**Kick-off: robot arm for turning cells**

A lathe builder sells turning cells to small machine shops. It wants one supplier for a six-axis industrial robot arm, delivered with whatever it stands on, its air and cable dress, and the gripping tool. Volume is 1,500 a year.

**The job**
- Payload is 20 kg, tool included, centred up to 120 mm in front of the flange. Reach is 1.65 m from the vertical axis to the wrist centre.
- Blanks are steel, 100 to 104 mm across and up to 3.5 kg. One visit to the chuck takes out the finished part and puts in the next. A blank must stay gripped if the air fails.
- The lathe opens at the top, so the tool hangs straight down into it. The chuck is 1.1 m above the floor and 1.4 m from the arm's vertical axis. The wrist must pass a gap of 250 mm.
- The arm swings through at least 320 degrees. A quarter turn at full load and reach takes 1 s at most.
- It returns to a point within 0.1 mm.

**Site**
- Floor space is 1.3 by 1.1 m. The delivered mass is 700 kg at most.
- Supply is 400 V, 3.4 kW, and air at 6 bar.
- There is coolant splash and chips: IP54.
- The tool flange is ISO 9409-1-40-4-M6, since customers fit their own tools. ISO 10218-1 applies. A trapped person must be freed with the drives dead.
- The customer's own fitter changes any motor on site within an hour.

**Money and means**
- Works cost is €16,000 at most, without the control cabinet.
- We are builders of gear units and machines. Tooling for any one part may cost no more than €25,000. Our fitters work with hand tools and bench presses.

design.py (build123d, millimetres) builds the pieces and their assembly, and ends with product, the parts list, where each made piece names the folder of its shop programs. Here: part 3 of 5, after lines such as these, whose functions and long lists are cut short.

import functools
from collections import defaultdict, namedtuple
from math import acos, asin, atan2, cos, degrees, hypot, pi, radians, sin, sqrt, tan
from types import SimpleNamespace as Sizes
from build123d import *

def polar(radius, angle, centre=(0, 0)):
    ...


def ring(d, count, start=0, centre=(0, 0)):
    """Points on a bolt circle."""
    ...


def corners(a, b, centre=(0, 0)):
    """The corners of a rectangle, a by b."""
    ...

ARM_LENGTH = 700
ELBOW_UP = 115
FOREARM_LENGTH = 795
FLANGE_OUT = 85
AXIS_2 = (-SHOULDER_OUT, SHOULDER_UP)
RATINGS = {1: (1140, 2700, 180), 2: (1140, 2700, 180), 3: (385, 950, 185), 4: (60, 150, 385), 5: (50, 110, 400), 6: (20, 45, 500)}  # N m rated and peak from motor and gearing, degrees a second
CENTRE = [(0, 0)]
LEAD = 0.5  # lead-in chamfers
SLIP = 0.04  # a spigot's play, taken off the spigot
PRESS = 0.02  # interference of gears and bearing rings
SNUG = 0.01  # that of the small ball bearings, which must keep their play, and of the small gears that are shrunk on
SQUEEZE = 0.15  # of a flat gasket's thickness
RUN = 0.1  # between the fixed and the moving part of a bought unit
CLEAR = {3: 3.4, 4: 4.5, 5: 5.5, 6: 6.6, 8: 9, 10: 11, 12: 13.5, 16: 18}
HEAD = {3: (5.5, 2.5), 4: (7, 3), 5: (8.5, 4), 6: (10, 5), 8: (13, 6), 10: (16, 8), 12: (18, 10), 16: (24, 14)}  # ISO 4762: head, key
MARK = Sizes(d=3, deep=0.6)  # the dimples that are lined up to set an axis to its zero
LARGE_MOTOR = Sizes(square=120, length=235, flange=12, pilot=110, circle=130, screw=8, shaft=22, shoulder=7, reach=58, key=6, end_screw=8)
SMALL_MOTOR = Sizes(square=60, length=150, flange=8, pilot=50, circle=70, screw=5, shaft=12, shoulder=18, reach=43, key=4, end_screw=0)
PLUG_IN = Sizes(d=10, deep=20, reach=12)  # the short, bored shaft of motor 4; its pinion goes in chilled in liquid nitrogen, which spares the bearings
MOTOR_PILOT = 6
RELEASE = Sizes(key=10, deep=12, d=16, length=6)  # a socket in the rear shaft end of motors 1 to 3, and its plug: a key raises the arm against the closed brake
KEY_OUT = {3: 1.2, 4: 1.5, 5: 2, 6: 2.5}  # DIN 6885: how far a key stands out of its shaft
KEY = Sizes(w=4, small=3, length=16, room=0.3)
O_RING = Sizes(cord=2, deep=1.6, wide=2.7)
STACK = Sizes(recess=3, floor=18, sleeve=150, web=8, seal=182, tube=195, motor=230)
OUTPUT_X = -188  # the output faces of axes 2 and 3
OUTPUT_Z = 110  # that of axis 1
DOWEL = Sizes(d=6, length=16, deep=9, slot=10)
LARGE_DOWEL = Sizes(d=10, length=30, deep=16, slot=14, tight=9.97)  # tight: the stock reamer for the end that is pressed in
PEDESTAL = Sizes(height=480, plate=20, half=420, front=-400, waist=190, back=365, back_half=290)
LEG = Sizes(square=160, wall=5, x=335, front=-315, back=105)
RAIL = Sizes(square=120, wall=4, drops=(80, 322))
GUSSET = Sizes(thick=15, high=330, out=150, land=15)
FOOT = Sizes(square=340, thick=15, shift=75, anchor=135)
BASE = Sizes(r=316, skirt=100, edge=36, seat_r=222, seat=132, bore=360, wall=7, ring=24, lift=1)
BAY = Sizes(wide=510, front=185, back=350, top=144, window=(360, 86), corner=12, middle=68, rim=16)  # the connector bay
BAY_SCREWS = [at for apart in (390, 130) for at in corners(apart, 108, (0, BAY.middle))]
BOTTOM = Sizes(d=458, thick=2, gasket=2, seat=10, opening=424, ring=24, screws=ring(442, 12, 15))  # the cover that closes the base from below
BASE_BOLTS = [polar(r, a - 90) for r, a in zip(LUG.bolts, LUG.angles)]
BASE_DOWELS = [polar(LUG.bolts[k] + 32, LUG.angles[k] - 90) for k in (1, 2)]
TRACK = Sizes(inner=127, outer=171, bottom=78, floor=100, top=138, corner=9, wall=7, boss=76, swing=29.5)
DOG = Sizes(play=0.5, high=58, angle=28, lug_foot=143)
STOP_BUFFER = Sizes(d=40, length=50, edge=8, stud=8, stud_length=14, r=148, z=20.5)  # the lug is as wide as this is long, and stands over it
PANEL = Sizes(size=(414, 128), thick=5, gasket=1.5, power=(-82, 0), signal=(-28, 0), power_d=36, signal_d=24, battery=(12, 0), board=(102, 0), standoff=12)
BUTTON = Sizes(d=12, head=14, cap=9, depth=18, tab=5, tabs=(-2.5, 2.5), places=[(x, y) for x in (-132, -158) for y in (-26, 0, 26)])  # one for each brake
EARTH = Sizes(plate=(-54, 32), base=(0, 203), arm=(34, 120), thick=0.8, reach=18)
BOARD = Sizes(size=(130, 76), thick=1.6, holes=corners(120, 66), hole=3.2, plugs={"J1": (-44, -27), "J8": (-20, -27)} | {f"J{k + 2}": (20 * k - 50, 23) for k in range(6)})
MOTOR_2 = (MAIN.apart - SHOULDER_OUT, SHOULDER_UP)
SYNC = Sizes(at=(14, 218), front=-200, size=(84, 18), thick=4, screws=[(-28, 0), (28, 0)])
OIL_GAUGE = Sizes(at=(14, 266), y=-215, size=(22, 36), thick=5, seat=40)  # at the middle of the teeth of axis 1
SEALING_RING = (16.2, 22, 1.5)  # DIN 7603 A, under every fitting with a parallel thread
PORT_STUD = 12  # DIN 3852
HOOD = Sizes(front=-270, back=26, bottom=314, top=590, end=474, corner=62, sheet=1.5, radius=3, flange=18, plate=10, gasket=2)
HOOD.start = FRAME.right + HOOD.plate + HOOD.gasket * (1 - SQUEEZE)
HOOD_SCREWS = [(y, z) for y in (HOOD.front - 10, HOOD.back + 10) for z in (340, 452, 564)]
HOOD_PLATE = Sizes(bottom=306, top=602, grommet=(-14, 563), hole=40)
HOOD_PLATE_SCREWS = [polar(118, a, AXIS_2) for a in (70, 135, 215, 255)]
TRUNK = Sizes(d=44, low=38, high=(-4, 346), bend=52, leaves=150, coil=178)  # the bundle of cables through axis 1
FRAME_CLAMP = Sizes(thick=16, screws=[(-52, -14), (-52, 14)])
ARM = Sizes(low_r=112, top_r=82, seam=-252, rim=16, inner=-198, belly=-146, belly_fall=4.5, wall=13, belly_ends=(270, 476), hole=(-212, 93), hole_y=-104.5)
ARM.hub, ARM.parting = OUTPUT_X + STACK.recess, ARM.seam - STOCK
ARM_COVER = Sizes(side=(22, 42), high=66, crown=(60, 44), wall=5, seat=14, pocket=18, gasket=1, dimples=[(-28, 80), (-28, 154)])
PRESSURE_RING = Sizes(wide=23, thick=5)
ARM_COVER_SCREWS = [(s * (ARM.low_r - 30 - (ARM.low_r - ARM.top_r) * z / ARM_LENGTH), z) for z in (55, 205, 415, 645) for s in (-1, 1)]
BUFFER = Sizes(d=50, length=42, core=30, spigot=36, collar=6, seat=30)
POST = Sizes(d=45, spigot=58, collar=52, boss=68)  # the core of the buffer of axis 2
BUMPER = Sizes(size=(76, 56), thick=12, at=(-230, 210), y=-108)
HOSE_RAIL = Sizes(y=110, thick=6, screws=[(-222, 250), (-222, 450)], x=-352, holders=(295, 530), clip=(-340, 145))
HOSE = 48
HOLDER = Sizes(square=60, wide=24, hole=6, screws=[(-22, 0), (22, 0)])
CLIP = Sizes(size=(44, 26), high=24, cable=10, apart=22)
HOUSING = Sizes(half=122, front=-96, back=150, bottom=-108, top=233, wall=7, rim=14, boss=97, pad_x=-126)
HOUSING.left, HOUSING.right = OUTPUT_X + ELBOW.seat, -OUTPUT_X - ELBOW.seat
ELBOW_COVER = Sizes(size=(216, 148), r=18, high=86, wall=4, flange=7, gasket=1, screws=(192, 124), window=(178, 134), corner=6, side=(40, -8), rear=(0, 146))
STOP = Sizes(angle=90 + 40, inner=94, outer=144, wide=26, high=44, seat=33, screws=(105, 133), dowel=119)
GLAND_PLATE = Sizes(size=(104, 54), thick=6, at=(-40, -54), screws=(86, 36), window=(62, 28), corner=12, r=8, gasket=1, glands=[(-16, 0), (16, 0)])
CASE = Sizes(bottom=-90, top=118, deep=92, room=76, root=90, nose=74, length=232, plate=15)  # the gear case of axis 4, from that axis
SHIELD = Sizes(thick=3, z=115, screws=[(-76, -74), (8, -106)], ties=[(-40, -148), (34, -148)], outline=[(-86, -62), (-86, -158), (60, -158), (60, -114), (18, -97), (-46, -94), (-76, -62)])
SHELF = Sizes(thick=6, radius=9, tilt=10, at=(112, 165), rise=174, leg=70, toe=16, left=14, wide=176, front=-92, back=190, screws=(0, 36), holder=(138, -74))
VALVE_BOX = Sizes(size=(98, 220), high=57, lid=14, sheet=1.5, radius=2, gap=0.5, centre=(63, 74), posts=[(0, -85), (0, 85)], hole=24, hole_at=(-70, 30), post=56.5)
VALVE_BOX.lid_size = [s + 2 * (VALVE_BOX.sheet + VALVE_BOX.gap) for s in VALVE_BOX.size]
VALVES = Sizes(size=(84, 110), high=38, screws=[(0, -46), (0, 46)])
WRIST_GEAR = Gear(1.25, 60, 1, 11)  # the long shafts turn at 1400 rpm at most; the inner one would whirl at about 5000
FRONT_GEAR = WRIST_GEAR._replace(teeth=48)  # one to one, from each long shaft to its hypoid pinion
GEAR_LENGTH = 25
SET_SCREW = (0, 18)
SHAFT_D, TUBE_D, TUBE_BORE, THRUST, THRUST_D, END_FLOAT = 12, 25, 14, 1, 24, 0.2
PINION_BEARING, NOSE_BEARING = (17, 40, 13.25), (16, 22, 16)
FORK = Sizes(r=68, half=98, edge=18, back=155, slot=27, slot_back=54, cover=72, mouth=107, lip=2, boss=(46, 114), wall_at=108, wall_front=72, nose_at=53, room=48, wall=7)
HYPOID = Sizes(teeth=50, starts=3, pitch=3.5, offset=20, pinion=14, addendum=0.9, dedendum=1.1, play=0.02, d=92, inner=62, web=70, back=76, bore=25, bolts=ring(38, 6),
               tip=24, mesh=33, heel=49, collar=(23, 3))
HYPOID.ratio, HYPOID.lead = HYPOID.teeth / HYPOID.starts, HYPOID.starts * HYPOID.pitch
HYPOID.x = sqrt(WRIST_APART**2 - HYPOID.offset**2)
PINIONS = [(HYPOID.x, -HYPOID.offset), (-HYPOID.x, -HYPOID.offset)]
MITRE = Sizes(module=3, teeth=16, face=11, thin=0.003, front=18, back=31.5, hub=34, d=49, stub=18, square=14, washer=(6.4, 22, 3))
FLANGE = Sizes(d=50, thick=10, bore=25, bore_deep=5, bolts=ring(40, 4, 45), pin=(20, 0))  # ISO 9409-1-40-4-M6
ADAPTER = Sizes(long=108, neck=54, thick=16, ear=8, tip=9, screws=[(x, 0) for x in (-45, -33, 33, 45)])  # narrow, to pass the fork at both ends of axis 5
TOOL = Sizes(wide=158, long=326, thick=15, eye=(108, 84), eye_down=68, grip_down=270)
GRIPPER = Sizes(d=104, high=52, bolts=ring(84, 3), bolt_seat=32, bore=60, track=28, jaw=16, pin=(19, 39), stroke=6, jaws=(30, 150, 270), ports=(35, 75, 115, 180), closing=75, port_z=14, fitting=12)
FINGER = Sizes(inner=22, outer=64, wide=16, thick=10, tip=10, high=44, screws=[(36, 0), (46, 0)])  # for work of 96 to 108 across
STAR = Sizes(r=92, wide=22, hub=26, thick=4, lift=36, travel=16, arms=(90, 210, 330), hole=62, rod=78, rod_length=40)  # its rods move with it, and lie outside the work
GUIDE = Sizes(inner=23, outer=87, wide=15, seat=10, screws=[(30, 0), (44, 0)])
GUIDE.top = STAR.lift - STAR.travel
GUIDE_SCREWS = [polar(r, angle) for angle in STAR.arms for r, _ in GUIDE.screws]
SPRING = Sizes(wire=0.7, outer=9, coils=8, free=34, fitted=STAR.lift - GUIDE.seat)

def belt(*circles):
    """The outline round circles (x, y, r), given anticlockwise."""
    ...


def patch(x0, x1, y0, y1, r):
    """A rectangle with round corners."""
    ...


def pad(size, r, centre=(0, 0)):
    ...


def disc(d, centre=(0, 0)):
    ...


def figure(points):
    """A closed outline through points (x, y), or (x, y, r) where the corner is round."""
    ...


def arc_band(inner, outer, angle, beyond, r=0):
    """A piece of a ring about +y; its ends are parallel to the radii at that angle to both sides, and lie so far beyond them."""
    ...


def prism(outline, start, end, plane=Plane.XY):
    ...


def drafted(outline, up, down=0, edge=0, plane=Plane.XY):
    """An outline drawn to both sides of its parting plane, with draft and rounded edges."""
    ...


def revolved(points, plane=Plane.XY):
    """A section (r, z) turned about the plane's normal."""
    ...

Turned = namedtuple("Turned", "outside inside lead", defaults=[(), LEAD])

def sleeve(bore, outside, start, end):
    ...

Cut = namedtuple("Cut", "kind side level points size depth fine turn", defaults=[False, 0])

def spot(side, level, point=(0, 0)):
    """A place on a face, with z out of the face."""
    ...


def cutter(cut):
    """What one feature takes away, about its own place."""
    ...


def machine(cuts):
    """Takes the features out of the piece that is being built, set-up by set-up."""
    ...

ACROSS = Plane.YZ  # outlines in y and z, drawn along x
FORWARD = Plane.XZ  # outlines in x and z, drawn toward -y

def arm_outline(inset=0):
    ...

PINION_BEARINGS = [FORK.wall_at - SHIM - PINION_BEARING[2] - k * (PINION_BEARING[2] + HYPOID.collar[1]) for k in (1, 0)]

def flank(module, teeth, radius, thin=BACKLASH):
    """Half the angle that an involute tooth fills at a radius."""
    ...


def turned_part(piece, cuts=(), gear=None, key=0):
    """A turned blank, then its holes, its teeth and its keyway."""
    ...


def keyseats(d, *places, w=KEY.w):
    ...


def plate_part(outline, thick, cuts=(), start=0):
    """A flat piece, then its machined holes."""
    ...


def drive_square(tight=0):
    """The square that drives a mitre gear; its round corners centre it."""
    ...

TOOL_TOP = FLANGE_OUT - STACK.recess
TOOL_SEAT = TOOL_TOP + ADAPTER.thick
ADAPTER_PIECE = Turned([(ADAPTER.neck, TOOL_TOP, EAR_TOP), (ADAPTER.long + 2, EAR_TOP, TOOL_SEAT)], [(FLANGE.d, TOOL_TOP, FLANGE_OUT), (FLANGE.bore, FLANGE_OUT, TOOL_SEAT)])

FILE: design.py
ADAPTER_CUTS = [Cut("drill", "+Z", TOOL_SEAT, FLANGE.bolts, CLEAR[6], ADAPTER.thick - 2), Cut("drill", "+Z", TOOL_SEAT, [FLANGE.pin], DOWEL.d + 0.2, ADAPTER.thick - 2),
                Cut("drill", "+Z", TOOL_SEAT, ADAPTER.screws, CLEAR[6], ADAPTER.ear + 0.3)]
TOOL_CUTS = [Cut("step", "+Z", -TOOL.thick / 2 - 0.5, [(0, FLANGE_OUT - TOOL_SEAT + 10)], (ADAPTER.long + 12, 20, 6), TOOL.thick + 0.5),
             Cut("tap", "+Y", FLANGE_OUT - TOOL_SEAT, ADAPTER.screws, 6, 14),
             Cut("tap", "+Z", TOOL.thick / 2, [(side * x, y - TOOL.grip_down) for x, y in GRIPPER.bolts for side in (1, -1)], 6, TOOL.thick + 2.5)]
FINGER_CUTS = [Cut("sink", "+Z", FINGER.thick, FINGER.screws, 8, 4.5), Cut("drill", "+Z", FINGER.thick - 4.5, FINGER.screws, CLEAR[4], 6)]
GUIDE_CUTS = [Cut("sink", "+Z", GUIDE.top, GUIDE.screws, 9.5, GUIDE.top - GUIDE.seat), Cut("drill", "+Z", GUIDE.seat, GUIDE.screws, CLEAR[5], GUIDE.seat + 0.5),
              Cut("ream", "+Z", GUIDE.seat, [(STAR.rod, 0)], 6, STAR.rod_length - SPRING.fitted + 0.3)]


def adapter_outline():
    end, middle = ADAPTER.long / 2 - ADAPTER.tip, (0, 0, ADAPTER.neck / 2 + 1)
    return belt((end, 0, ADAPTER.tip), middle, (-end, 0, ADAPTER.tip), middle)


def make_tool_adapter():
    with BuildPart() as adapter:
        add(turned_part(ADAPTER_PIECE, ADAPTER_CUTS))
        add(prism(adapter_outline(), TOOL_TOP, TOOL_SEAT), mode=Mode.INTERSECT)
    return adapter.part


def tool_outline():
    reach = (TOOL.eye[0] - TOOL.eye[1]) / 2
    return patch(-TOOL.wide / 2, TOOL.wide / 2, -TOOL.long, 0, 3) - belt((-reach, -TOOL.eye_down, TOOL.eye[1] / 2), (reach, -TOOL.eye_down, TOOL.eye[1] / 2))


def make_tool_plate():
    return plate_part(tool_outline(), TOOL.thick, TOOL_CUTS, -TOOL.thick / 2)


def finger_outline():
    f = FINGER
    return figure([(f.inner, 0), (f.outer, 0), (f.outer, f.high), (f.outer - f.tip, f.high, 2), (f.outer - f.tip, f.thick, 3), (f.inner, f.thick)])


def finger_blank():
    return prism(finger_outline(), -FINGER.wide / 2, FINGER.wide / 2, FORWARD)


def make_finger():
    with BuildPart() as finger:
        add(finger_blank())
        machine(FINGER_CUTS)
    return finger.part


def star_outline():
    with BuildSketch() as star:
        with PolarLocations(STAR.r / 2 - 4, 3, 90):
            RectangleRounded(STAR.r + 8, STAR.wide, 3)
        Circle(STAR.hub)
        with Locations(*(polar(r, angle) for r in (STAR.hole, STAR.rod) for angle in STAR.arms)):
            Circle(2.6, mode=Mode.SUBTRACT)
    return star.face()


def make_pusher_star():
    return plate_part(star_outline(), STAR.thick)


def make_pusher_spring():
    return plate_part(disc(SPRING.outer) - disc(SPRING.outer - 2 * SPRING.wire), SPRING.fitted)


def guide_outline():
    """Its raised inner end is the star's stop; the outer end, beside the gripper, guides a rod."""
    g, edge, low = GUIDE, GRIPPER.d / 2 + 2, STAR.lift - STAR.rod_length
    return figure([(g.inner, 0), (edge, 0), (edge, low), (g.outer, low), (g.outer, g.seat), (edge, g.seat, 3), (edge, g.top, 2), (g.inner, g.top)])


def guide_blank():
    return prism(guide_outline(), -GUIDE.wide / 2, GUIDE.wide / 2, FORWARD)


def make_pusher_guide():
    with BuildPart() as guide:
        add(guide_blank())
        machine(GUIDE_CUTS)
    return guide.part


# ================================================================ stop, plates and sheet metal
STOP_SLEEVE = Turned([(BUFFER.core - RUN, -BUFFER.spigot, 0), (BUFFER.d - 4, 0, BUFFER.collar), (BUFFER.core, BUFFER.collar, BUFFER.length)], [(11, -BUFFER.spigot, BUFFER.seat), (17, BUFFER.seat, BUFFER.length)])
STOP_POST = Turned([(POST.d - RUN, -POST.spigot, 0), (POST.collar, 0, BUFFER.collar), (BUFFER.core, BUFFER.collar, BUFFER.length)])
POST_CUTS = [Cut("tap", "-Z", -POST.spigot, CENTRE, 10, 20)]
DOG_ENDS = [Rot(0, 0, side * DOG.angle) * spot("-X" if side > 0 else "+X", side * STOP_BUFFER.length / 2, (STOP_BUFFER.r, STOP_BUFFER.z)) for side in (-1, 1)]
DOG_TAP = Cut("tap", "+Z", 0, CENTRE, STOP_BUFFER.stud, STOP_BUFFER.stud_length + 3)
STOP_CUTS = [Cut("sink", "+Z", STOP.high, [(r, 0) for r in STOP.screws], 17.5, STOP.high - STOP.seat), Cut("drill", "+Z", STOP.seat, [(r, 0) for r in STOP.screws], CLEAR[10], STOP.seat + 0.5),
             Cut("ream", "-Z", 0, [(STOP.dowel, 0)], LARGE_DOWEL.d, LARGE_DOWEL.deep)]


def dog_outline():
    return arc_band(TRACK.inner + DOG.play, TRACK.outer - DOG.play, DOG.angle, -STOP_BUFFER.length / 2, 1)


def make_stop_dog():
    with BuildPart() as dog:
        add(prism(dog_outline(), 0, DOG.high))
        add([end * cutter(DOG_TAP) for end in DOG_ENDS], mode=Mode.SUBTRACT)
    return dog.part


def pressure_ring_outline(joint):
    """Spreads the pull of a carrier's screws over the aluminium hub"""
    return pierced(disc(joint.out_circle + PRESSURE_RING.wide) - disc(joint.out_circle - PRESSURE_RING.wide), CLEAR[joint.out_screw], joint.out_bolts)


def make_pressure_ring(joint):
    return plate_part(pressure_ring_outline(joint), PRESSURE_RING.thick)


def make_stop_sleeve():
    """The steel core of a buffer, whose spigot passes the blow to the arm; the screw only keeps it in"""
    return turned_part(STOP_SLEEVE)


def make_stop_post():
    """At 47 kN its spigot presses 135 MPa into the arm; a screw from under the arm cover keeps it in"""
    return turned_part(STOP_POST, POST_CUTS)


def stop_block():
    return prism(figure(corners(STOP.outer - STOP.inner, STOP.wide, ((STOP.outer + STOP.inner) / 2, 0))), 0, STOP.high)


def make_elbow_stop():
    with BuildPart() as stop:
        add(stop_block())
        machine(STOP_CUTS)
    return stop.part


def pierced(outline, d, points):
    return (outline - [disc(d, at) for at in points]).face()


def moved(points, by):
    return [(x + by[0], y + by[1]) for x, y in points]


def socket_screws(d, at=(0, 0)):
    return corners(d + 2, d + 2, at)


PANEL_SCREWS = moved(BAY_SCREWS, (0, -BAY.middle))
BATTERY_SCREWS = [(0, -33), (0, 33)]

PANEL_CUTS = [Cut("tap", "+Z", PANEL.thick, socket_screws(PANEL.power_d, PANEL.power) + socket_screws(PANEL.signal_d, PANEL.signal) + moved(BATTERY_SCREWS, PANEL.battery), 4, PANEL.thick + 2),
              Cut("tap", "+Z", PANEL.thick, moved(BOARD.holes, PANEL.board), 3, PANEL.thick + 2), Cut("tap", "+Z", PANEL.thick, [EARTH.plate], 5, PANEL.thick + 2)]


def panel_outline():
    return pierced(pad(PANEL.size, 8) - disc(PANEL.power_d + 0.5, PANEL.power) - disc(PANEL.signal_d + 0.5, PANEL.signal) - [disc(BUTTON.d + 0.2, at) for at in BUTTON.places], CLEAR[6], PANEL_SCREWS)


def make_connector_plate():
    return plate_part(panel_outline(), PANEL.thick, PANEL_CUTS)


def gasket_outline():
    return pierced(pad(PANEL.size, 8) - pad(BAY.window, BAY.corner), CLEAR[6], PANEL_SCREWS)


def make_connector_gasket():
    return plate_part(gasket_outline(), PANEL.gasket)


def make_elbow_gasket():
    c = ELBOW_COVER
    return plate_part(pierced(pad(c.size, c.r) - pad(c.window, c.corner), CLEAR[6], corners(*c.screws)), c.gasket)


def bottom_outline():
    return pierced(disc(BOTTOM.d), CLEAR[5], BOTTOM.screws)


def make_bottom_cover():
    return plate_part(bottom_outline(), BOTTOM.thick)


def bottom_gasket_outline():
    return pierced(bottom_outline(), BOTTOM.opening, CENTRE)


def make_bottom_gasket():
    return plate_part(bottom_gasket_outline(), BOTTOM.gasket)


def arm_gasket_outline():
    return pierced(arm_outline(2) - (arm_outline(15) - [disc(36, at) for at in ARM_COVER_SCREWS]), CLEAR[6], ARM_COVER_SCREWS)


def make_arm_gasket():
    return plate_part(arm_gasket_outline(), ARM_COVER.gasket)


HOOD_MIDDLE = ((HOOD.front + HOOD.back) / 2, (HOOD.bottom + HOOD.top) / 2)
HOOD_GASKET = Sizes(size=(HOOD.back - HOOD.front + 2 * HOOD.flange, HOOD.top - HOOD.bottom + 8), window=(HOOD.back - HOOD.front - 8, HOOD.top - HOOD.bottom - 8), r=4,
                    holes=moved(HOOD_SCREWS, [-v for v in HOOD_MIDDLE]))


def make_hood_gasket():
    g = HOOD_GASKET
    return plate_part(pierced(pad(g.size, g.r) - pad(g.window, g.r), CLEAR[5], g.holes), HOOD.gasket)


def make_gland_gasket():
    return plate_part((gland_plate_outline() - pad(GLAND_PLATE.window, GLAND_PLATE.corner)).face(), GLAND_PLATE.gasket)


def make_measurement_board():
    return plate_part(pierced(figure(corners(*BOARD.size)), BOARD.hole, BOARD.holes), BOARD.thick)


def sync_outline():
    """The zero mark of axis 1: its notch stands over the pin in the collar."""
    return pierced(pad(SYNC.size, 4) - disc(5, (-SYNC.at[0], -SYNC.size[1] / 2)), CLEAR[4], SYNC.screws)


def make_zero_plate():
    return plate_part(sync_outline(), SYNC.thick)


HOOD_PLATE_CUTS = [Cut("tap", "+Z", HOOD.plate, HOOD_SCREWS, 5, HOOD.plate + 2), Cut("tap", "+Z", HOOD.plate, moved(FRAME_CLAMP.screws, TRUNK.high), 6, HOOD.plate + 2.5)]


def hood_plate_outline():
    half, (y, z) = LARGE_MOTOR.square / 2 + 3, MOTOR_2
    window = figure([(y + half + 4, HOOD.bottom + 4, 6), (y + half - 1, z + half, 10), (y - half, z + half, 6), (-190, z + 40, 20), (-190, z - 40, 20), (y - half, z - half - 4, 6), (-40, z - half - 4, 6), (-40, HOOD.bottom + 4, 6)])
    outline = patch(HOOD.front - HOOD.flange, HOOD.back + HOOD.flange, HOOD_PLATE.bottom, HOOD_PLATE.top, 12) - window
    return pierced(pierced(outline, CLEAR[8], HOOD_PLATE_SCREWS), HOOD_PLATE.hole, [HOOD_PLATE.grommet])


def make_hood_plate():
    return plate_part(hood_plate_outline(), HOOD.plate, HOOD_PLATE_CUTS)


def hood_line(inset, start):
    """The hood's wall seen from above, from the plate round to the plate."""
    front, back, end, cut = HOOD.front + inset, HOOD.back - inset, HOOD.end - inset, HOOD.corner - inset * (2 - sqrt(2))
    return [(start, front), (end - cut, front), (end, front + cut), (end, back - cut), (end - cut, back), (start, back)]


def make_hood_wrap():
    t, r, edges = HOOD.sheet, HOOD.radius, (HOOD.front - HOOD.flange, HOOD.back + HOOD.flange)
    outside = [(*p, r if k in (0, 5) else r + t) for k, p in enumerate(hood_line(0, HOOD.start + t))]
    inside = [(*p, r + t if k in (0, 5) else r) for k, p in enumerate(hood_line(t, HOOD.start))]
    strip = figure([(HOOD.start + t, edges[0]), *outside, (HOOD.start + t, edges[1]), (HOOD.start, edges[1]), *inside[::-1], (HOOD.start, edges[0])])
    with BuildPart() as wrap:
        add(prism(strip, 0, HOOD.top - HOOD.bottom))
        add([prism(disc(CLEAR[5], (y, z - HOOD.bottom)), HOOD.start, HOOD.start + t, ACROSS) for y, z in HOOD_SCREWS], mode=Mode.SUBTRACT)
    return wrap.part


def lid_outline():
    return figure([p if k in (0, 5) else (*p, HOOD.radius) for k, p in enumerate(hood_line(HOOD.sheet, HOOD.start))])


def make_hood_lid():
    return plate_part(lid_outline(), HOOD.sheet)


HOSE_RAIL_CUTS = [Cut("tap", "+Z", HOSE_RAIL.thick, [HOSE_RAIL.clip], 6, HOSE_RAIL.thick + 2.5)]


def hose_rail_outline():
    (x, low), (_, high) = HOSE_RAIL.screws
    out, waist, (first, second), (clip_x, clip_z) = HOSE_RAIL.x - 32, HOSE_RAIL.x + 8, HOSE_RAIL.holders, HOSE_RAIL.clip
    points = [(x + 16, low - 20), (x + 16, high + 20), (waist + 24, second + 14), (out, second + 14), (out, second - 14), (waist, second - 30), (waist, first + 30), (out, first + 14), (out, first - 14),
              (waist, first - 30), (clip_x - 22, clip_z - 15), (clip_x + 28, clip_z - 15)]
    outline = pierced(figure([(*p, 5) for p in points]), CLEAR[8], HOSE_RAIL.screws)
    return pierced(outline, HOLDER.hole, [at for z in HOSE_RAIL.holders for at in moved(HOLDER.screws, (HOSE_RAIL.x, z))])


def make_hose_rail():
    return plate_part(hose_rail_outline(), HOSE_RAIL.thick, HOSE_RAIL_CUTS)


GLAND_PLATE_CUTS = [Cut("tap", "+Z", GLAND_PLATE.thick, GLAND_PLATE.glands, 16, GLAND_PLATE.thick + 5, fine=True)]


def gland_plate_outline():
    return pierced(pad(GLAND_PLATE.size, GLAND_PLATE.r), CLEAR[5], corners(*GLAND_PLATE.screws))


def make_gland_plate():
    return plate_part(gland_plate_outline(), GLAND_PLATE.thick, GLAND_PLATE_CUTS)


def shield_outline():
    return pierced(figure([(*p, 4) for p in SHIELD.outline]), CLEAR[6], SHIELD.screws + SHIELD.ties)


def make_cable_shield():
    return plate_part(shield_outline(), SHIELD.thick)


BOX_SCREWS = VALVE_BOX.posts + VALVES.screws
BOX_HOLES = [spot("+X", -VALVE_BOX.size[0] / 2, VALVE_BOX.hole_at), spot("-Y", VALVE_BOX.size[1] / 2, (26, VALVE_BOX.hole_at[1]))]
SHELF_HOLES = moved(BOX_SCREWS, VALVE_BOX.centre) + moved(HOLDER.screws, SHELF.holder)


def shelf_outline():
    """The shelf's flat top, up to where its leg bends down."""
    half = SHELF.leg / 2
    top = patch(SHELF.left, SHELF.wide, SHELF.front, SHELF.back, 8) - patch(SHELF.holder[0] + 8, 2 * SHELF.wide, SHELF.holder[1] + 24, 2 * SHELF.back, 8)
    return pierced(top + figure([(SHELF.radius, -half), (SHELF.left + 1, -half), (SHELF.left + 1, half), (SHELF.radius, half)]), HOLDER.hole, SHELF_HOLES)


def make_valve_shelf():
    t, r = SHELF.thick, SHELF.radius
    with BuildPart() as shelf:
        add(prism(shelf_outline(), SHELF.rise - t, SHELF.rise))
        add(prism(figure([(0, -SHELF.toe), (0, SHELF.rise - t, r), (r + 1, SHELF.rise - t), (r + 1, SHELF.rise), (-t, SHELF.rise, r + t), (-t, -SHELF.toe)]), -SHELF.leg / 2, SHELF.leg / 2, FORWARD))
        add([prism(disc(CLEAR[8], (0, z)), -t, 0, ACROSS) for z in SHELF.screws], mode=Mode.SUBTRACT)
    return shelf.part


def tray(size, high, screws, holes=()):
    """A floor with four bent walls."""
    t, r = VALVE_BOX.sheet, VALVE_BOX.radius
    flat = [s / 2 - r - t for s in size]
    with BuildPart() as box:
        for plane, half, across in ((FORWARD, size[0] / 2, flat[1]), (ACROSS, size[1] / 2, flat[0])):
            channel = figure([(-half, high), (-half, 0, r + t), (half, 0, r + t), (half, high), (half - t, high), (half - t, t, r), (t - half, t, r), (t - half, high)])
            extrude(plane * channel, across - VALVE_BOX.gap, both=True)
        with Locations(*screws):
            Hole(CLEAR[5] / 2)
        for place in holes:
            add(place * prism(disc(VALVE_BOX.hole), -1, t + 1), mode=Mode.SUBTRACT)
    return box.part


def make_valve_box():
    return tray(VALVE_BOX.size, VALVE_BOX.high, BOX_SCREWS, BOX_HOLES)


def make_valve_lid():
    return tray(VALVE_BOX.lid_size, VALVE_BOX.lid, VALVE_BOX.posts)


# ================================================================ pedestal
PEDESTAL_CUTS = [Cut("tap", "+Z", PEDESTAL.plate, BASE_BOLTS, 16, PEDESTAL.plate + 5), Cut("ream", "+Z", PEDESTAL.plate, BASE_DOWELS, LARGE_DOWEL.tight, LARGE_DOWEL.length / 2)]
LEG.length = PEDESTAL.height - PEDESTAL.plate - FOOT.thick
RAIL.lengths = (2 * LEG.x - LEG.square, LEG.back - LEG.front - LEG.square)


def pedestal_outline():
    p = PEDESTAL
    return figure([(-p.half, p.front, 8), (p.half, p.front, 8), (p.half, p.waist, 8), (p.back_half, p.back, 8), (-p.back_half, p.back, 8), (-p.half, p.waist, 8)])


def make_pedestal_top():
    return plate_part(pedestal_outline(), PEDESTAL.plate, PEDESTAL_CUTS)


def box_tube(tube, length):
    return plate_part(pad([tube.square] * 2, 2 * tube.wall) - pad([tube.square - 2 * tube.wall] * 2, tube.wall), length)


def make_pedestal_leg():
    return box_tube(LEG, LEG.length)


def make_long_rail():
    return box_tube(RAIL, RAIL.lengths[0])


def make_short_rail():
    return box_tube(RAIL, RAIL.lengths[1])


def gusset_outline():
    return figure([(0, 0), (GUSSET.out, 0), (GUSSET.out, GUSSET.land), (GUSSET.land, GUSSET.high), (0, GUSSET.high)])


def make_gusset():
    return plate_part(gusset_outline(), GUSSET.thick)


def foot_outline():
    return pierced(pad([FOOT.square] * 2, 8), CLEAR[16], [p for p in corners(2 * FOOT.anchor, 2 * FOOT.anchor) if max(p) > 0])


def make_foot_plate():
    return plate_part(foot_outline(), FOOT.thick)


# ================================================================ bought parts
def make_screw(d, length, washer=0):
    """ISO 4762, with a captive washer of that diameter if one is given."""
    (head, key), lift = HEAD[d], d / 4 * bool(washer)
    under = [(washer / 2, 0), (washer / 2, lift), (head / 2, lift)] if washer else [(head / 2, 0)]
    with BuildPart() as screw:
        add(revolved([(0, -length), (d / 2 - 0.4, -length), (d / 2, 0.4 - length), (d / 2, 0), *under, (head / 2, lift + 0.9 * d), (head / 2 - 0.1 * d, lift + d), (0, lift + d)]))
        add(prism(figure(ring(key / cos(pi / 6), 6)), lift + 0.45 * d, lift + d), mode=Mode.SUBTRACT)
    return screw.part


def make_bearing_ring(size, outer):
    """The inner ring carries the row of balls or rollers, drawn as a band."""
    r, big, wide = size[0] / 2, size[1] / 2, size[2]
    land, race = (big - 0.3 * (big - r), big - 0.2 * (big - r)) if outer else (r + 0.3 * (big - r), big - 0.2 * (big - r) - RUN / 2)
    seat, side = big if outer else r, wide / 4 + (0 if outer else RUN / 2)
    corner = seat - 0.3 if outer else seat + 0.3
    return revolved([(seat, 0.3), (corner, 0), (land, 0), (land, side), (race, side), (race, wide - side), (land, wide - side), (land, wide), (corner, wide), (seat, wide - 0.3)])


def make_ring(size, play=0):
    """A washer, a spacer, or a needle bearing with its needles."""
    return sleeve(size[0] + play, size[1], 0, size[2])


def make_shim(bore, outside, thick):
    return plate_part(disc(outside - 2 * RUN) - disc(bore), thick)


def make_lip_seal(size):
    r, room, wide = size[0] / 2, (size[1] - size[0]) / 2, size[2]
    points = [(0.93, 0), (1, 0.1), (1, 0.9), (0.93, 1), (0.72, 1), (0.72, 0.28), (0.35, 0.28), (0.35, 0.95), (0.2, 0.95), (0, 0.76), (0, 0.68), (0.2, 0.28), (0.2, 0)]
    return revolved([(r + a * room, b * wide) for a, b in points])


def groove(d, z, size=O_RING):
    return prism(disc(d + 2) - disc(d - 2 * size.deep), z - size.wide / 2, z + size.wide / 2)


def make_o_ring(seat, size=O_RING):
    with BuildPart() as o_ring:
        Torus(seat / 2 - size.deep + size.cord / 2, size.cord / 2)
    return o_ring.part


def make_set_screw():
    with BuildPart() as screw:
        add(turned_part(Turned([(4, -4, 0)])))
        add(prism(figure(ring(2.3, 6)), -2, 0), mode=Mode.SUBTRACT)
    return screw.part


def make_dowel(dowel):
    return turned_part(Turned([(dowel.d, 0, dowel.length)]))


def key_shape(w, length):
    return prism(belt((0, (w - length) / 2, w / 2), (0, (length - w) / 2, w / 2)), KEY_OUT[w] - w, KEY_OUT[w])


def make_key(w):
    return key_shape(w, KEY.length)


def plain_holes(d, points, start, end):
    return [prism(disc(d, at), start, end) for at in points]


def motor_levels(motor):
    """From the flange back: where the winding begins and ends, the rear bearing ends, the brake ends, and the resolver ends."""
    return [round(motor.length * share) for share in (0.12, 0.62, 0.69, 0.85, 0.96)]


def motor_plugs(motor):
    """Mouth and way out of the power plug and of the resolver plug."""
    if motor is SMALL_MOTOR:
        return [((0, y, motor.length + 12), (0, 0, 1)) for y in (-12, 12)]
    return [((-motor.square / 2 - 14, y, motor.length - 22), (-1, 0, 0)) for y in (-13, 13)]


def make_motor_stator(motor):
    """Flange, stack with its winding, and the end bells round brake and resolver."""
    front, stack, bearing, _, end = motor_levels(motor)
    r, neck, wall = motor.square * 0.3, motor.shaft / 2 + 1.5 + RUN / 2, motor.square * 0.4
    with BuildPart() as stator:
        extrude(pad([motor.square] * 2, motor.screw), motor.length)
        add([prism(belt((x, y, HEAD[motor.screw][0] / 2 + 2), (1.5 * x, 1.5 * y, motor.square / 4)), motor.flange, motor.length) for x, y in ring(motor.circle, 4, 45)], mode=Mode.SUBTRACT)
        add([prism(disc(2 * motor.square) - pad([motor.square - 2] * 2, motor.screw), z, z + 1.5) for z in (front, stack, end - 30)], mode=Mode.SUBTRACT)
        add(prism(disc(motor.pilot - SLIP), -MOTOR_PILOT, 0) - groove(motor.pilot, -MOTOR_PILOT / 2))
        add([prism(disc(20 if motor.end_screw else 16), -15, 0, Plane(mouth, z_dir=way)) for mouth, way in motor_plugs(motor)])
        add(plain_holes(CLEAR[motor.screw], ring(motor.circle, 4, 45), 0, motor.flange), mode=Mode.SUBTRACT)
        add(revolved([(0, -MOTOR_PILOT), (neck, -MOTOR_PILOT), (neck, 2), (2 * neck, 2), (2 * neck, front), (r, front), (r, stack), (2 * neck, stack), (2 * neck, bearing), (wall, bearing), (wall, end), (0, end)]), mode=Mode.SUBTRACT)
        if motor.end_screw:
            add(plain_holes(RELEASE.d, CENTRE, end - 1, motor.length), mode=Mode.SUBTRACT)
    return stator.part


def rotor_steps(motor, start):
    front, stack, _, _, end = motor_levels(motor)
    return [(motor.shaft + 3, start, front + 3), (motor.square * 0.6 - 1, front + 3, stack - 3), (motor.shaft + 3, stack - 3, end - RUN)]


def make_motor_rotor(motor):
    free = motor.reach - motor.shoulder
    with BuildPart() as rotor:
        add(turned_part(Turned([(motor.shaft, -motor.reach, -motor.shoulder), *rotor_steps(motor, -motor.shoulder)])))
        add(spot("+X", motor.shaft / 2, (0, free / 2 - motor.reach)) * key_shape(motor.key, free - 9))
        if motor.end_screw:
            add(plain_holes(motor.end_screw, CENTRE, -motor.reach, 22 - motor.reach), mode=Mode.SUBTRACT)
            end = motor_levels(motor)[-1]
            add(prism(figure(ring(RELEASE.key / cos(pi / 6), 6)), end - RELEASE.deep, end), mode=Mode.SUBTRACT)
    return rotor.part


def make_bored_rotor():
    steps, floor = rotor_steps(SMALL_MOTOR, -PLUG_IN.reach), PLUG_IN.deep - PLUG_IN.reach
    return turned_part(Turned(steps, [(PLUG_IN.d, -PLUG_IN.reach, floor), (0, floor, steps[-1][2])]))


def make_motor_bearing(motor):
    _, stack, bearing, _, _ = motor_levels(motor)
    return sleeve(motor.shaft + 3 + RUN, 2 * (motor.shaft + 3 + RUN), 0, bearing - stack)


def make_motor_brake(motor):
    _, _, bearing, brake, _ = motor_levels(motor)
    return sleeve(motor.shaft + 4, motor.square * 0.8, bearing, brake)


def make_motor_resolver(motor):
    *_, brake, end = motor_levels(motor)
    return sleeve(motor.shaft + 4, motor.square * 0.55, brake, end)


def main_bearing(joint, play):
    """The line between a reducer's case and its carrier, stepped at the two main bearings."""
    r = joint.carrier / 2 + play
    return [(r + 4, 4), (r + 4, 14 - play), (r + 9, 14 - play), (r + 9, joint.length - 12 + play), (r + 4, joint.length - 12 + play), (r + 4, joint.length)]


def make_reducer_case(joint):
    r, flange = (joint.case - 3 * SLIP) / 2, joint.flange / 2
    with BuildPart() as case:
        add(revolved([(r, 4), (r, joint.under), (flange, joint.under), (flange, joint.seat), (r, joint.seat), (r, joint.length - 1), (r - 1, joint.length), *main_bearing(joint, RUN / 2)[::-1]]))
        add([groove(joint.case, joint.seat + 6), *plain_holes(CLEAR[joint.case_screw], joint.case_bolts, joint.under, joint.seat)], mode=Mode.SUBTRACT)
        add(plain_holes(MARK.d, [(r, 0)], 4, 16), mode=Mode.SUBTRACT)  # the zero mark
    return case.part


def make_reducer_carrier(joint):
    """The output, with the centre tube that guards the cables."""
    r, well, tube = (joint.carrier - SLIP) / 2, (joint.sleeve + RUN) / 2, joint.tube / 2
    with BuildPart() as carrier:
        add(revolved([(joint.bore / 2, 0, 2), (r - 0.5, 0), (r, 0.5), (r, 4), *main_bearing(joint, 0), (well, joint.length), (well, 50 + RUN / 2), (well + 4, 50 + RUN / 2), (well + 4, 40 - RUN / 2), (tube, 40 - RUN / 2),
                      (tube, STACK.tube - 2), (tube - 1, STACK.tube), (joint.bore / 2, STACK.tube, 1.5)]))
        add(plain_holes(joint.out_screw, joint.out_bolts, 0, 22) + plain_holes(DOWEL.d, [(0, joint.dowel)], 0, DOWEL.length / 2), mode=Mode.SUBTRACT)
    return carrier.part


def make_reducer_input(joint):
    with BuildPart() as centre_gear:
        add(turned_part(Turned([(joint.sleeve + 8, 40, 50), (joint.sleeve - PRESS, 50, STACK.sleeve)], [(joint.tube + 2, 40, STACK.sleeve)])))
        add(plain_holes(6, joint.wheel_bolts, STACK.sleeve - 16, STACK.sleeve), mode=Mode.SUBTRACT)
    return centre_gear.part


def hypoid_gap(depth):
    """Half the width of a tooth space, at a depth below the pitch surface."""
    return (HYPOID.pitch + HYPOID.play) / 4 - depth * tan(radians(20))


def hypoid_flank(radius, depth, side):
    """The angle of one flank on the wheel: the furthest that a hob of the pinion's form cuts to that side, as the two roll together."""
    h = HYPOID
    level, rolling = h.pinion / 2 + depth, h.teeth * h.pitch / (2 * pi)
    reach = sqrt((h.pinion / 2 + h.dedendum)**2 - level**2)

    def cut(across):
        along = sqrt(radius**2 - (h.offset + across)**2) - h.mesh - h.lead * atan2(across, level) / (2 * pi)
        return asin((h.offset + across) / radius) + (along + side * hypoid_gap(hypot(across, level) - h.pinion / 2)) / rolling
    return degrees(side * max(side * cut(reach * k / 20) for k in range(-20, 21)))


def make_hypoid_wheel(hand):
    """Its teeth are spirals, which cross the pinion at the slope of its threads."""
    h = HYPOID
    pitch, r, inner = h.x + h.pinion / 2, h.d / 2, h.inner / 2
    with BuildPart() as gap:
        for depth in (-h.dedendum, h.addendum / 2, h.dedendum):
            sides = [[polar(radius, -hand * hypoid_flank(radius, depth, side)) for radius in range(int(inner) - 1, int(r) + 3, 3)] for side in (-1, 1)]
            with BuildSketch(Plane.XY.offset(pitch + depth)):
                with BuildLine():
                    for side, end in zip(sides, (0, -1)):
                        Spline(*side)
                        Line(sides[0][end], sides[1][end])
                make_face()
        loft(ruled=True)
    with BuildPart() as wheel:
        add(revolved([(h.bore / 2, h.web + LEAD), (h.bore / 2 + LEAD, h.web), (inner, h.web), (inner, pitch - h.addendum), (r, pitch - h.addendum), (r, h.back), (h.bore / 2, h.back)]))
        add([Rot(0, 0, 360 * k / h.teeth) * gap.part for k in range(h.teeth)] + plain_holes(CLEAR[5], h.bolts, h.web, h.back), mode=Mode.SUBTRACT)
    return wheel.part


PINION_SHANK = FORK.back - GEAR_LENGTH + WRIST_GEAR.end + 1


def pinion_turn(hand):
    return phase(PINIONS[hand < 0], FRONT_GEAR.teeth, (0, 0), FRONT_GEAR.teeth)


def make_hypoid_pinion(hand):
    """z runs back from axis 5. The threaded head passes through the nose bearing, whose needles run on the ground shank."""
    h, (front, rear), (seat, _, wide) = HYPOID, PINION_BEARINGS, PINION_BEARING
    first, shoulder = h.mesh - 4.5 * h.pitch, PINION_SHANK - GEAR_LENGTH
    space = figure([(h.pinion / 2 - depth, side * hypoid_gap(depth)) for side in (-1, 1) for depth in (side * h.dedendum, -side * h.dedendum)])
    with BuildPart() as gap:
        with BuildLine() as helix:
            Helix(h.lead, h.lead, h.pinion / 2, lefthand=hand < 0)
        sweep(Plane.XZ * space, helix.line, is_frenet=True)
    with BuildPart() as pinion:
        add(turned_part(Turned([(h.pinion + 2 * h.addendum, h.tip, h.heel + 2), (NOSE_BEARING[0], h.heel + 2, front), (seat + SNUG, front, front + wide), (h.collar[0], front + wide, rear),
                                (seat + SNUG, rear, shoulder), (SHAFT_D, shoulder, PINION_SHANK - 0.5)])))
        for start in range(h.starts):
            for k in range(int((h.heel - first) / h.lead)):
                add(Pos(0, 0, first + k * h.lead) * Rot(0, 0, pinion_turn(hand) + 180 * (hand < 0) + 360 * start / h.starts) * gap.part, mode=Mode.SUBTRACT)
        add(plain_holes(5, CENTRE, PINION_SHANK - 12, PINION_SHANK), mode=Mode.SUBTRACT)
        machine([keyseats(SHAFT_D, PINION_SHANK - GEAR_LENGTH / 2)])
    return pinion.part


def make_mitre_gear():
    """A straight bevel gear; the cones' apex is the origin, and the hub lies toward +z."""
    m, z = MITRE.module, MITRE.teeth
    cone, lean = m * z / sqrt(2), 1 / sqrt(2)
    back = lambda out: ((cone + out) * lean, (cone - out) * lean)  # r and z on the back cone
    outs = (-1.25 * m, cone * (cos(radians(20)) - 1), -0.4 * m, 0, 0.6 * m, 1.2 * m)
    sides = [[Vector(*polar(back(out)[0], way * (180 / z - flank(m, z / lean, cone + out, MITRE.thin) / lean)), back(out)[1]) for out in outs] for way in (-1, 1)]
    toe = 1 - MITRE.face / cone
    tip_r, tip_z = back(m)
    with BuildPart() as gap:
        for level in (MITRE.front - 6, MITRE.back - 2):
            flanks = [[(p.X * level / p.Z, p.Y * level / p.Z) for p in side] for side in sides]
            with BuildSketch(Plane.XY.offset(level)):
                with BuildLine():
                    for points, end in zip(flanks, (0, -1)):
                        Line(*points[:2])
                        Spline(*points[1:])
                        Line(flanks[0][end], flanks[1][end])
                make_face()
        loft(ruled=True)
    with BuildPart() as gear:
        add(revolved([(0, MITRE.front), (cone * toe / lean - MITRE.front, MITRE.front), (tip_r * toe, tip_z * toe), (MITRE.d / 2, MITRE.d / 2 * tip_z / tip_r), (MITRE.d / 2, cone / lean - MITRE.d / 2),
                      back(-2.5 * m), (MITRE.hub / 2, back(-2.5 * m)[1]), (MITRE.hub / 2, MITRE.back), (0, MITRE.back)]))
        add([Rot(0, 0, (k + 0.75) * 360 / z) * gap.part for k in range(z)], mode=Mode.SUBTRACT)
        add(prism(drive_square(PRESS), 0, MITRE.back), mode=Mode.SUBTRACT)
    return gear.part


def make_stud_buffer(b):
    return revolved([(0, -b.stud_length), (b.stud / 2, -b.stud_length), (b.stud / 2, 0), (b.d / 2, 0), (b.d / 2, b.length, b.edge), (0, b.length)])


def make_bumper():
    with BuildPart() as bumper:
        add(drafted(pad(BUMPER.size, 5), BUMPER.thick, edge=2))
        add(plain_holes(CLEAR[8], CENTRE, 0, 6) + plain_holes(20, CENTRE, 6, BUMPER.thick), mode=Mode.SUBTRACT)
    return bumper.part


def make_oil_plug(d, length):
    """DIN 906; its taper is left out"""
    with BuildPart() as plug:
        add(turned_part(Turned([(d, -length, 0)])))
        add(prism(figure(ring(d / 2 / cos(pi / 6), 6)), -length / 2, 0), mode=Mode.SUBTRACT)
    return plug.part


def make_earth_lug():
    with BuildPart() as lug:
        add(prism(belt((0, 0, 4.75), (9, 0, 1.5)) - disc(5.3), 0, EARTH.thick))
        add(prism(disc(4.5, (0, 2.5)), 8, EARTH.reach, ACROSS))
    return lug.part


def make_saddle_clamp(c):
    half = c.bore / 2 + 5.5
    with BuildPart() as clamp:
        extrude(pierced(pad((2 * c.screws[1][0] + 16, 18), 4), CLEAR[6], c.screws), c.foot)
        add(prism(patch(-half, half, 1, c.rise + half, 6) - disc(c.bore, (0, c.rise)), -8, 8, FORWARD))
    return clamp.part


def make_frame_clamp():
    return plate_part(pierced(patch(-62, 25.5, -27.5, 27.5, 6) - disc(TRUNK.d), CLEAR[6], FRAME_CLAMP.screws), FRAME_CLAMP.thick)


def make_button_body():
    b = BUTTON
    with BuildPart() as body:
        add(turned_part(Turned([(b.d - 2, -b.depth, -b.d), (b.d, -b.d, 0), (b.head, 0, 1.5)], [(0, -b.depth, -4), (b.cap + 1 + RUN, -4, -1), (b.cap + RUN, -1, 1.5)])))
        add([prism(figure(corners(0.5, 2.2, (x, 0))), -b.depth - b.tab, -b.depth) for x in b.tabs])
    return body.part


def make_button_cap():
    """Flush with its rim, so that it isn't pressed by chance."""
    return turned_part(Turned([(3, -4, -2.5), (BUTTON.cap + 1, -2.5, -1), (BUTTON.cap, -1, 1.5)]))


def make_oil_gauge():
    (wide, high), thick = OIL_GAUGE.size, OIL_GAUGE.thick
    with BuildPart() as gauge:
        add(drafted(belt(*((*at, wide / 2) for at in ring(high - wide, 2, 90))), thick, edge=2))
        extrude(disc(16), -PORT_STUD)
    return gauge.part


def make_sealing_ring():
    bore, outside, thick = SEALING_RING
    return plate_part(disc(outside) - disc(bore), thick)


def make_breather():
    with BuildPart() as breather:
        add(revolved([(0, -PORT_STUD), (8, -PORT_STUD), (8, 20), (11, 20), (11, 32, 3), (0, 32)]))
        add(prism(figure(ring(25, 6)), 0, 16))
    return breather.part


def make_drain_coupling():
    return revolved([(0, -PORT_STUD), (8, -PORT_STUD), (8, 0), (15, 0), (15, 24, 6), (0, 24)])


def make_cable_gland():
    with BuildPart() as gland:
        add(revolved([(0, -8), (8, -8), (8, 0), (10, 0), (10, 20, 4), (0, 20)]))
        extrude(figure(ring(25, 6, 30)), 6)
        add(plain_holes(CLIP.cable, CENTRE, -8, 20), mode=Mode.SUBTRACT)
    return gland.part


def make_grommet(hole, wall):
    r = hole / 2
    return revolved([(r - 1.5, -1.5), (r + 1.5, -1.5), (r + 1.5, 0), (r, 0), (r, wall), (r + 1.5, wall), (r + 1.5, wall + 1.5), (r - 1.5, wall + 1.5)])


def make_hose_holder():
    with BuildPart() as holder:
        add(prism(pierced(patch(-HOLDER.square / 2, HOLDER.square / 2, 0, HOLDER.square, 4), HOSE, [(0, HOLDER.square / 2)]), -HOLDER.wide / 2, HOLDER.wide / 2, FORWARD))
        add(plain_holes(5, HOLDER.screws, 0, 10), mode=Mode.SUBTRACT)
    return holder.part


def make_cable_clamp():
    with BuildPart() as clamp:
        block = patch(-CLIP.size[0] / 2, CLIP.size[0] / 2, 0, CLIP.high, 4)
        add(prism(pierced(block, CLIP.cable, [(side * CLIP.apart / 2, CLIP.high / 2) for side in (-1, 1)]), -CLIP.size[1] / 2, CLIP.size[1] / 2, FORWARD))
        add(plain_holes(CLEAR[6], CENTRE, 0, CLIP.high), mode=Mode.SUBTRACT)
    return clamp.part


def make_socket(d):
    """A keyed round socket with a square flange."""
    with BuildPart() as socket:
        add(turned_part(Turned([(d, -18, 22)], [(0, -18, 8), (d - 5, 8, 22)])))
        extrude(pierced(pad((d + 12, d + 12), 4), CLEAR[4], socket_screws(d)), 4)
        add(prism(pad((3, 4), 0.5, (0, d / 2 - 3)), 8, 20))
    return socket.part


def make_battery():
    with BuildPart() as battery:
        extrude(pierced(pad((22, 76), 4), CLEAR[4], BATTERY_SCREWS), 7)
        extrude(pad((22, 54), 5), 24)
    return battery.part


def make_standoff(d, length, stud):
    with BuildPart() as standoff:
        extrude(figure(ring(2 * d, 6)), length)
        add(plain_holes(d, CENTRE, length - 2.4 * d, length), mode=Mode.SUBTRACT)
        add(plain_holes(d, CENTRE, -stud, 0) if stud else plain_holes(d, CENTRE, 0, 2.4 * d), mode=Mode.ADD if stud else Mode.SUBTRACT)
    return standoff.part


def make_valve_terminal():
    with BuildPart() as valves:
        extrude(pad(VALVES.size, 3), VALVES.high / 2)
        for y in (-14, 14):
            extrude(pad((VALVES.size[0] - 6, 22), 2, (0, y)), VALVES.high)
        add(plain_holes(5, VALVES.screws, 0, 10), mode=Mode.SUBTRACT)
    return valves.part


def jaw_section(play):
    half, low, high = GRIPPER.jaw / 2 + play, GRIPPER.track - play, GRIPPER.track + 8 + play
    return figure([(half + 3, low), (half + 3, high), (half, high), (half, GRIPPER.high + 1), (-half, GRIPPER.high + 1), (-half, high), (-half - 3, high), (-half - 3, low)])


HOLDING_PORT = Rot(0, 0, GRIPPER.closing) * spot("+X", GRIPPER.d / 2 + 1, (0, GRIPPER.port_z))
HOLDING_VALVE = Sizes(d=13, length=24, stud=5)


def make_holding_valve():
    """It traps the air that closes the jaws until the opening line is fed, so the work stays gripped if the supply fails or a hose tears."""
    with BuildPart() as valve:
        add(turned_part(Turned([(5, -HOLDING_VALVE.stud, 0), (HOLDING_VALVE.d - 1, 0, HOLDING_VALVE.length)])))
        extrude(figure(ring(HOLDING_VALVE.d / cos(pi / 6), 6)), 8)
    return valve.part


def make_gripper_body():
    g = GRIPPER
    with BuildPart() as body:
        add(turned_part(Turned([(g.d, 0, g.high)])))
        for angle in g.ports:  # two sensors, the air fitting that opens, and the seat of the holding valve
            add(Rot(0, 0, angle) * prism(disc(g.fitting, (0, g.port_z)), g.d / 2 - 6, g.d / 2 + (1 if angle == g.closing else g.fitting), ACROSS))
        add(HOLDING_PORT * prism(disc(5), -6, 0), mode=Mode.SUBTRACT)
        add(revolved([(0, 10), (g.bore / 2, 10), (g.bore / 2, 23), (7, 23), (7, g.high), (0, g.high)]), mode=Mode.SUBTRACT)
        add([Rot(0, 0, angle) * prism(jaw_section(RUN / 2), 0, g.d, ACROSS) for angle in g.jaws], mode=Mode.SUBTRACT)
        add(plain_holes(CLEAR[6], g.bolts, 0, g.bolt_seat) + plain_holes(11, g.bolts, g.bolt_seat, g.high) + plain_holes(5, GUIDE_SCREWS, g.high - 12, g.high), mode=Mode.SUBTRACT)
    return body.part


def make_gripper_piston():
    """Three slotted wings on the piston's rod draw the jaws in together."""
    g, (r, z) = GRIPPER, GRIPPER.pin
    wing = prism(patch(0, r + 5, z - 4.5, z + g.stroke + 5, 2) - belt((r, z, 2.5 + RUN / 2), (r - g.stroke, z + g.stroke, 2.5 + RUN / 2)), -3, 3, FORWARD)
    with BuildPart() as piston:
        add(turned_part(Turned([(g.bore - RUN, 10 + g.stroke, 23), (14 - RUN, 23, g.high - 1)])))
        add([Rot(0, 0, angle) * wing for angle in g.jaws])
    return piston.part


def make_gripper_jaw():
    g = GRIPPER
    with BuildPart() as jaw:
        add(prism(jaw_section(0), g.pin[0] - 5, g.d / 2, ACROSS))
        Box(2 * (g.pin[0] + g.stroke + 6), 6 + 2 * RUN, 3 * g.high, mode=Mode.SUBTRACT)
        add(prism(disc(5, g.pin), -4, 4, FORWARD))
        add(plain_holes(4, FINGER.screws, g.high - 8, g.high + 1), mode=Mode.SUBTRACT)
    return jaw.part


def make_shoulder_screw():
    top = STAR.rod_length
    with BuildPart() as screw:
        add(turned_part(Turned([(5, -9.5, 0), (6 - SLIP, 0, top), (10, top, top + 4.5)])))
        add(prism(figure(ring(3.5, 6)), top + 2, top + 4.5), mode=Mode.SUBTRACT)
    return screw.part


def make_nut(d, flats, high):
    return plate_part(figure(ring(flats / cos(pi / 6), 6)) - disc(d), high)


# ================================================================ where each copy sits, and the order of assembly
PLACES, BODIES, JOINS, JOINTS, COUPLES, DRIVES = defaultdict(list), defaultdict(list, ground=[]), [], [], [], []
LOOPS, SPRINGS, STOPS, MOTORS = [], [], [], {}
FLIP = Rot(180, 0, 0)
PAINTED, PLATED = "Painted screw", "Plated screw"
AT_BASE = Pos(0, 0, PEDESTAL.height)

AT_SHOULDER = AT_BASE * Pos(0, *AXIS_2)
AT_ELBOW = AT_SHOULDER * Pos(0, 0, ARM_LENGTH)
AT_CASE = AT_ELBOW * spot("-Y", HOUSING.front - CASE.plate, (0, ELBOW_UP))
AT_WRIST = AT_ELBOW * Pos(0, -FOREARM_LENGTH, ELBOW_UP)
AT_TILT, AT_FLANGE = AT_WRIST * spot("+X", 0), AT_WRIST * spot("-Z", 0)
AT_TOOL = AT_WRIST * spot("-Y", 0, (0, -FLANGE_OUT))
AT_PANEL = AT_BASE * spot("+Y", BAY.back + PANEL.gasket * (1 - SQUEEZE), (0, BAY.middle))
AT_BOARD = AT_PANEL * Pos(*PANEL.board, -PANEL.standoff) * FLIP
AT_EARTHS = [AT_PANEL * Pos(*EARTH.plate) * Rot(0, 180, 0), AT_BASE * spot("-Z", BASE.seat - BASE.ring, EARTH.base),
             AT_SHOULDER * spot("-X", ARM.seam, EARTH.arm) * Rot(0, 0, 90)]
AT_SHELF = AT_ELBOW * Pos(HOUSING.pad_x, *SHELF.at) * Rot(-SHELF.tilt, 0, 0)
AT_REDUCER = {1: AT_BASE * Pos(0, 0, OUTPUT_Z), 2: AT_SHOULDER * spot("+X", OUTPUT_X), 3: AT_ELBOW * spot("+X", OUTPUT_X)}
AT_GRIPPERS = [AT_TOOL * Rot(0, turn, 0) * Pos(0, -TOOL.grip_down, TOOL.thick / 2) for turn in (0, 180)]


def up(z):
    return Pos(0, 0, z)


def point(place, *at):
    return [round(v, 3) for v in (place * Pos(*at or (0, 0, 0))).position]


def way(place, *along):
    return [round(v, 6) for v in (place * Pos(*along or (0, 0, 1))).position - place.position]


def on(place, z, points, turn=Location()):
    return [place * Pos(*at, z) * turn for at in points]


def lay(name, body, *places):
    """Places copies of a piece on a body, and gives their names."""
    names = [f"{name}-{len(PLACES[name]) + k + 1}" for k in range(len(places))]
    PLACES[name] += places
    BODIES[body] += names
    return names


def put(names, place, travel):
    """A step of the assembly: the copies come in along the z of that place, from its far side if the travel is negative."""
    return {"put": names, "from": way(place, 0, 0, 1 if travel > 0 else -1), "travel": abs(travel)}


def fit(name, body, places, travel, into=None, join="press"):
    names = lay(name, body, *places)
    JOINS.extend([copy, into, join] for copy in names if into)
    return put(names, places[0], travel)


def screws(d, length, body, places, kind="Screw"):
    return fit(f"{kind} M{d}x{length}", body, places, length + 2)


def group(name, steps, place, travel):
    return [{"group": name, "steps": steps}, put(["@" + name], place, travel)]


def hinge(name, parent, body, place, span=None):
    JOINTS.append({"name": name, "type": "hinge", "on": parent, "moves": body, "at": point(place), "axis": way(place), **({"range": span} if span else {})})


def bearing(name, place, travel, housing, shaft):
    """housing, shaft: body and copy that each ring is pressed to; no copy for a sliding seat."""
    rings = lay(name + " outer ring", housing[0], place) + lay(name + " inner ring", shaft[0], place)
    JOINS.extend([copy, seat, "press"] for copy, (_, seat) in zip(rings, (housing, shaft)) if seat)
    return put(rings, place, travel)


def key(body, place, d, z, shaft, name="Key"):
    return fit(name, body, [place * spot("+X", d / 2, (0, z))], 6, shaft)


def set_screw(body, gear, shaft=SHAFT_D):
    return fit("Set screw", body, [PLACES[gear][-1] * spot("-X", -shaft / 2 - 4, SET_SCREW)], 10)


def phase(at, teeth, other_at, other_teeth, other_turn=0):
    """The angle at which a gear's teeth fall into those of its mate."""
    line = degrees(atan2(at[1] - other_at[1], at[0] - other_at[0]))
    return line + 180 + (180 + (line - other_turn) * other_teeth) / teeth


def motor(axis, size, sizes, body, place, turn):
    """A servo motor on its spigot: the steps that put it together with its O-ring, and its rotor's copy."""
    MOTORS[axis] = (body, place, sizes)
    rotor = lay("Small motor bored rotor" if axis == 4 else f"{size} motor rotor", f"rotor {axis}", place * Rot(0, 0, turn))
    fixed = [lay(f"{size} motor {part}", body, place)[0] for part in ("stator", "brake", "resolver")]
    fixed += lay(f"{size} motor bearing", body, place * up(2), place * up(motor_levels(sizes)[1]))
    hinge(f"rotor {axis}", body, f"rotor {axis}", place)
    rated, peak, speed = RATINGS[axis]
    DRIVES.append({"joint": f"axis {axis}", "by": [fixed[0], rotor[0]], "rated": rated, "peak": peak, "speed": speed, "brake": True, **({"with": f"axis {axis - 1}"} if axis > 4 else {})})
    return [{"put": fixed + rotor}, fit(f"{size} motor O-ring", body, [place * up(-MOTOR_PILOT / 2)], -60)], rotor[0]


def motor_screws(sizes, body, place):
    return screws(sizes.screw, {8: 25, 6: 20, 5: 16}[sizes.screw], body, on(place, sizes.flange, ring(sizes.circle, 4, 45)))
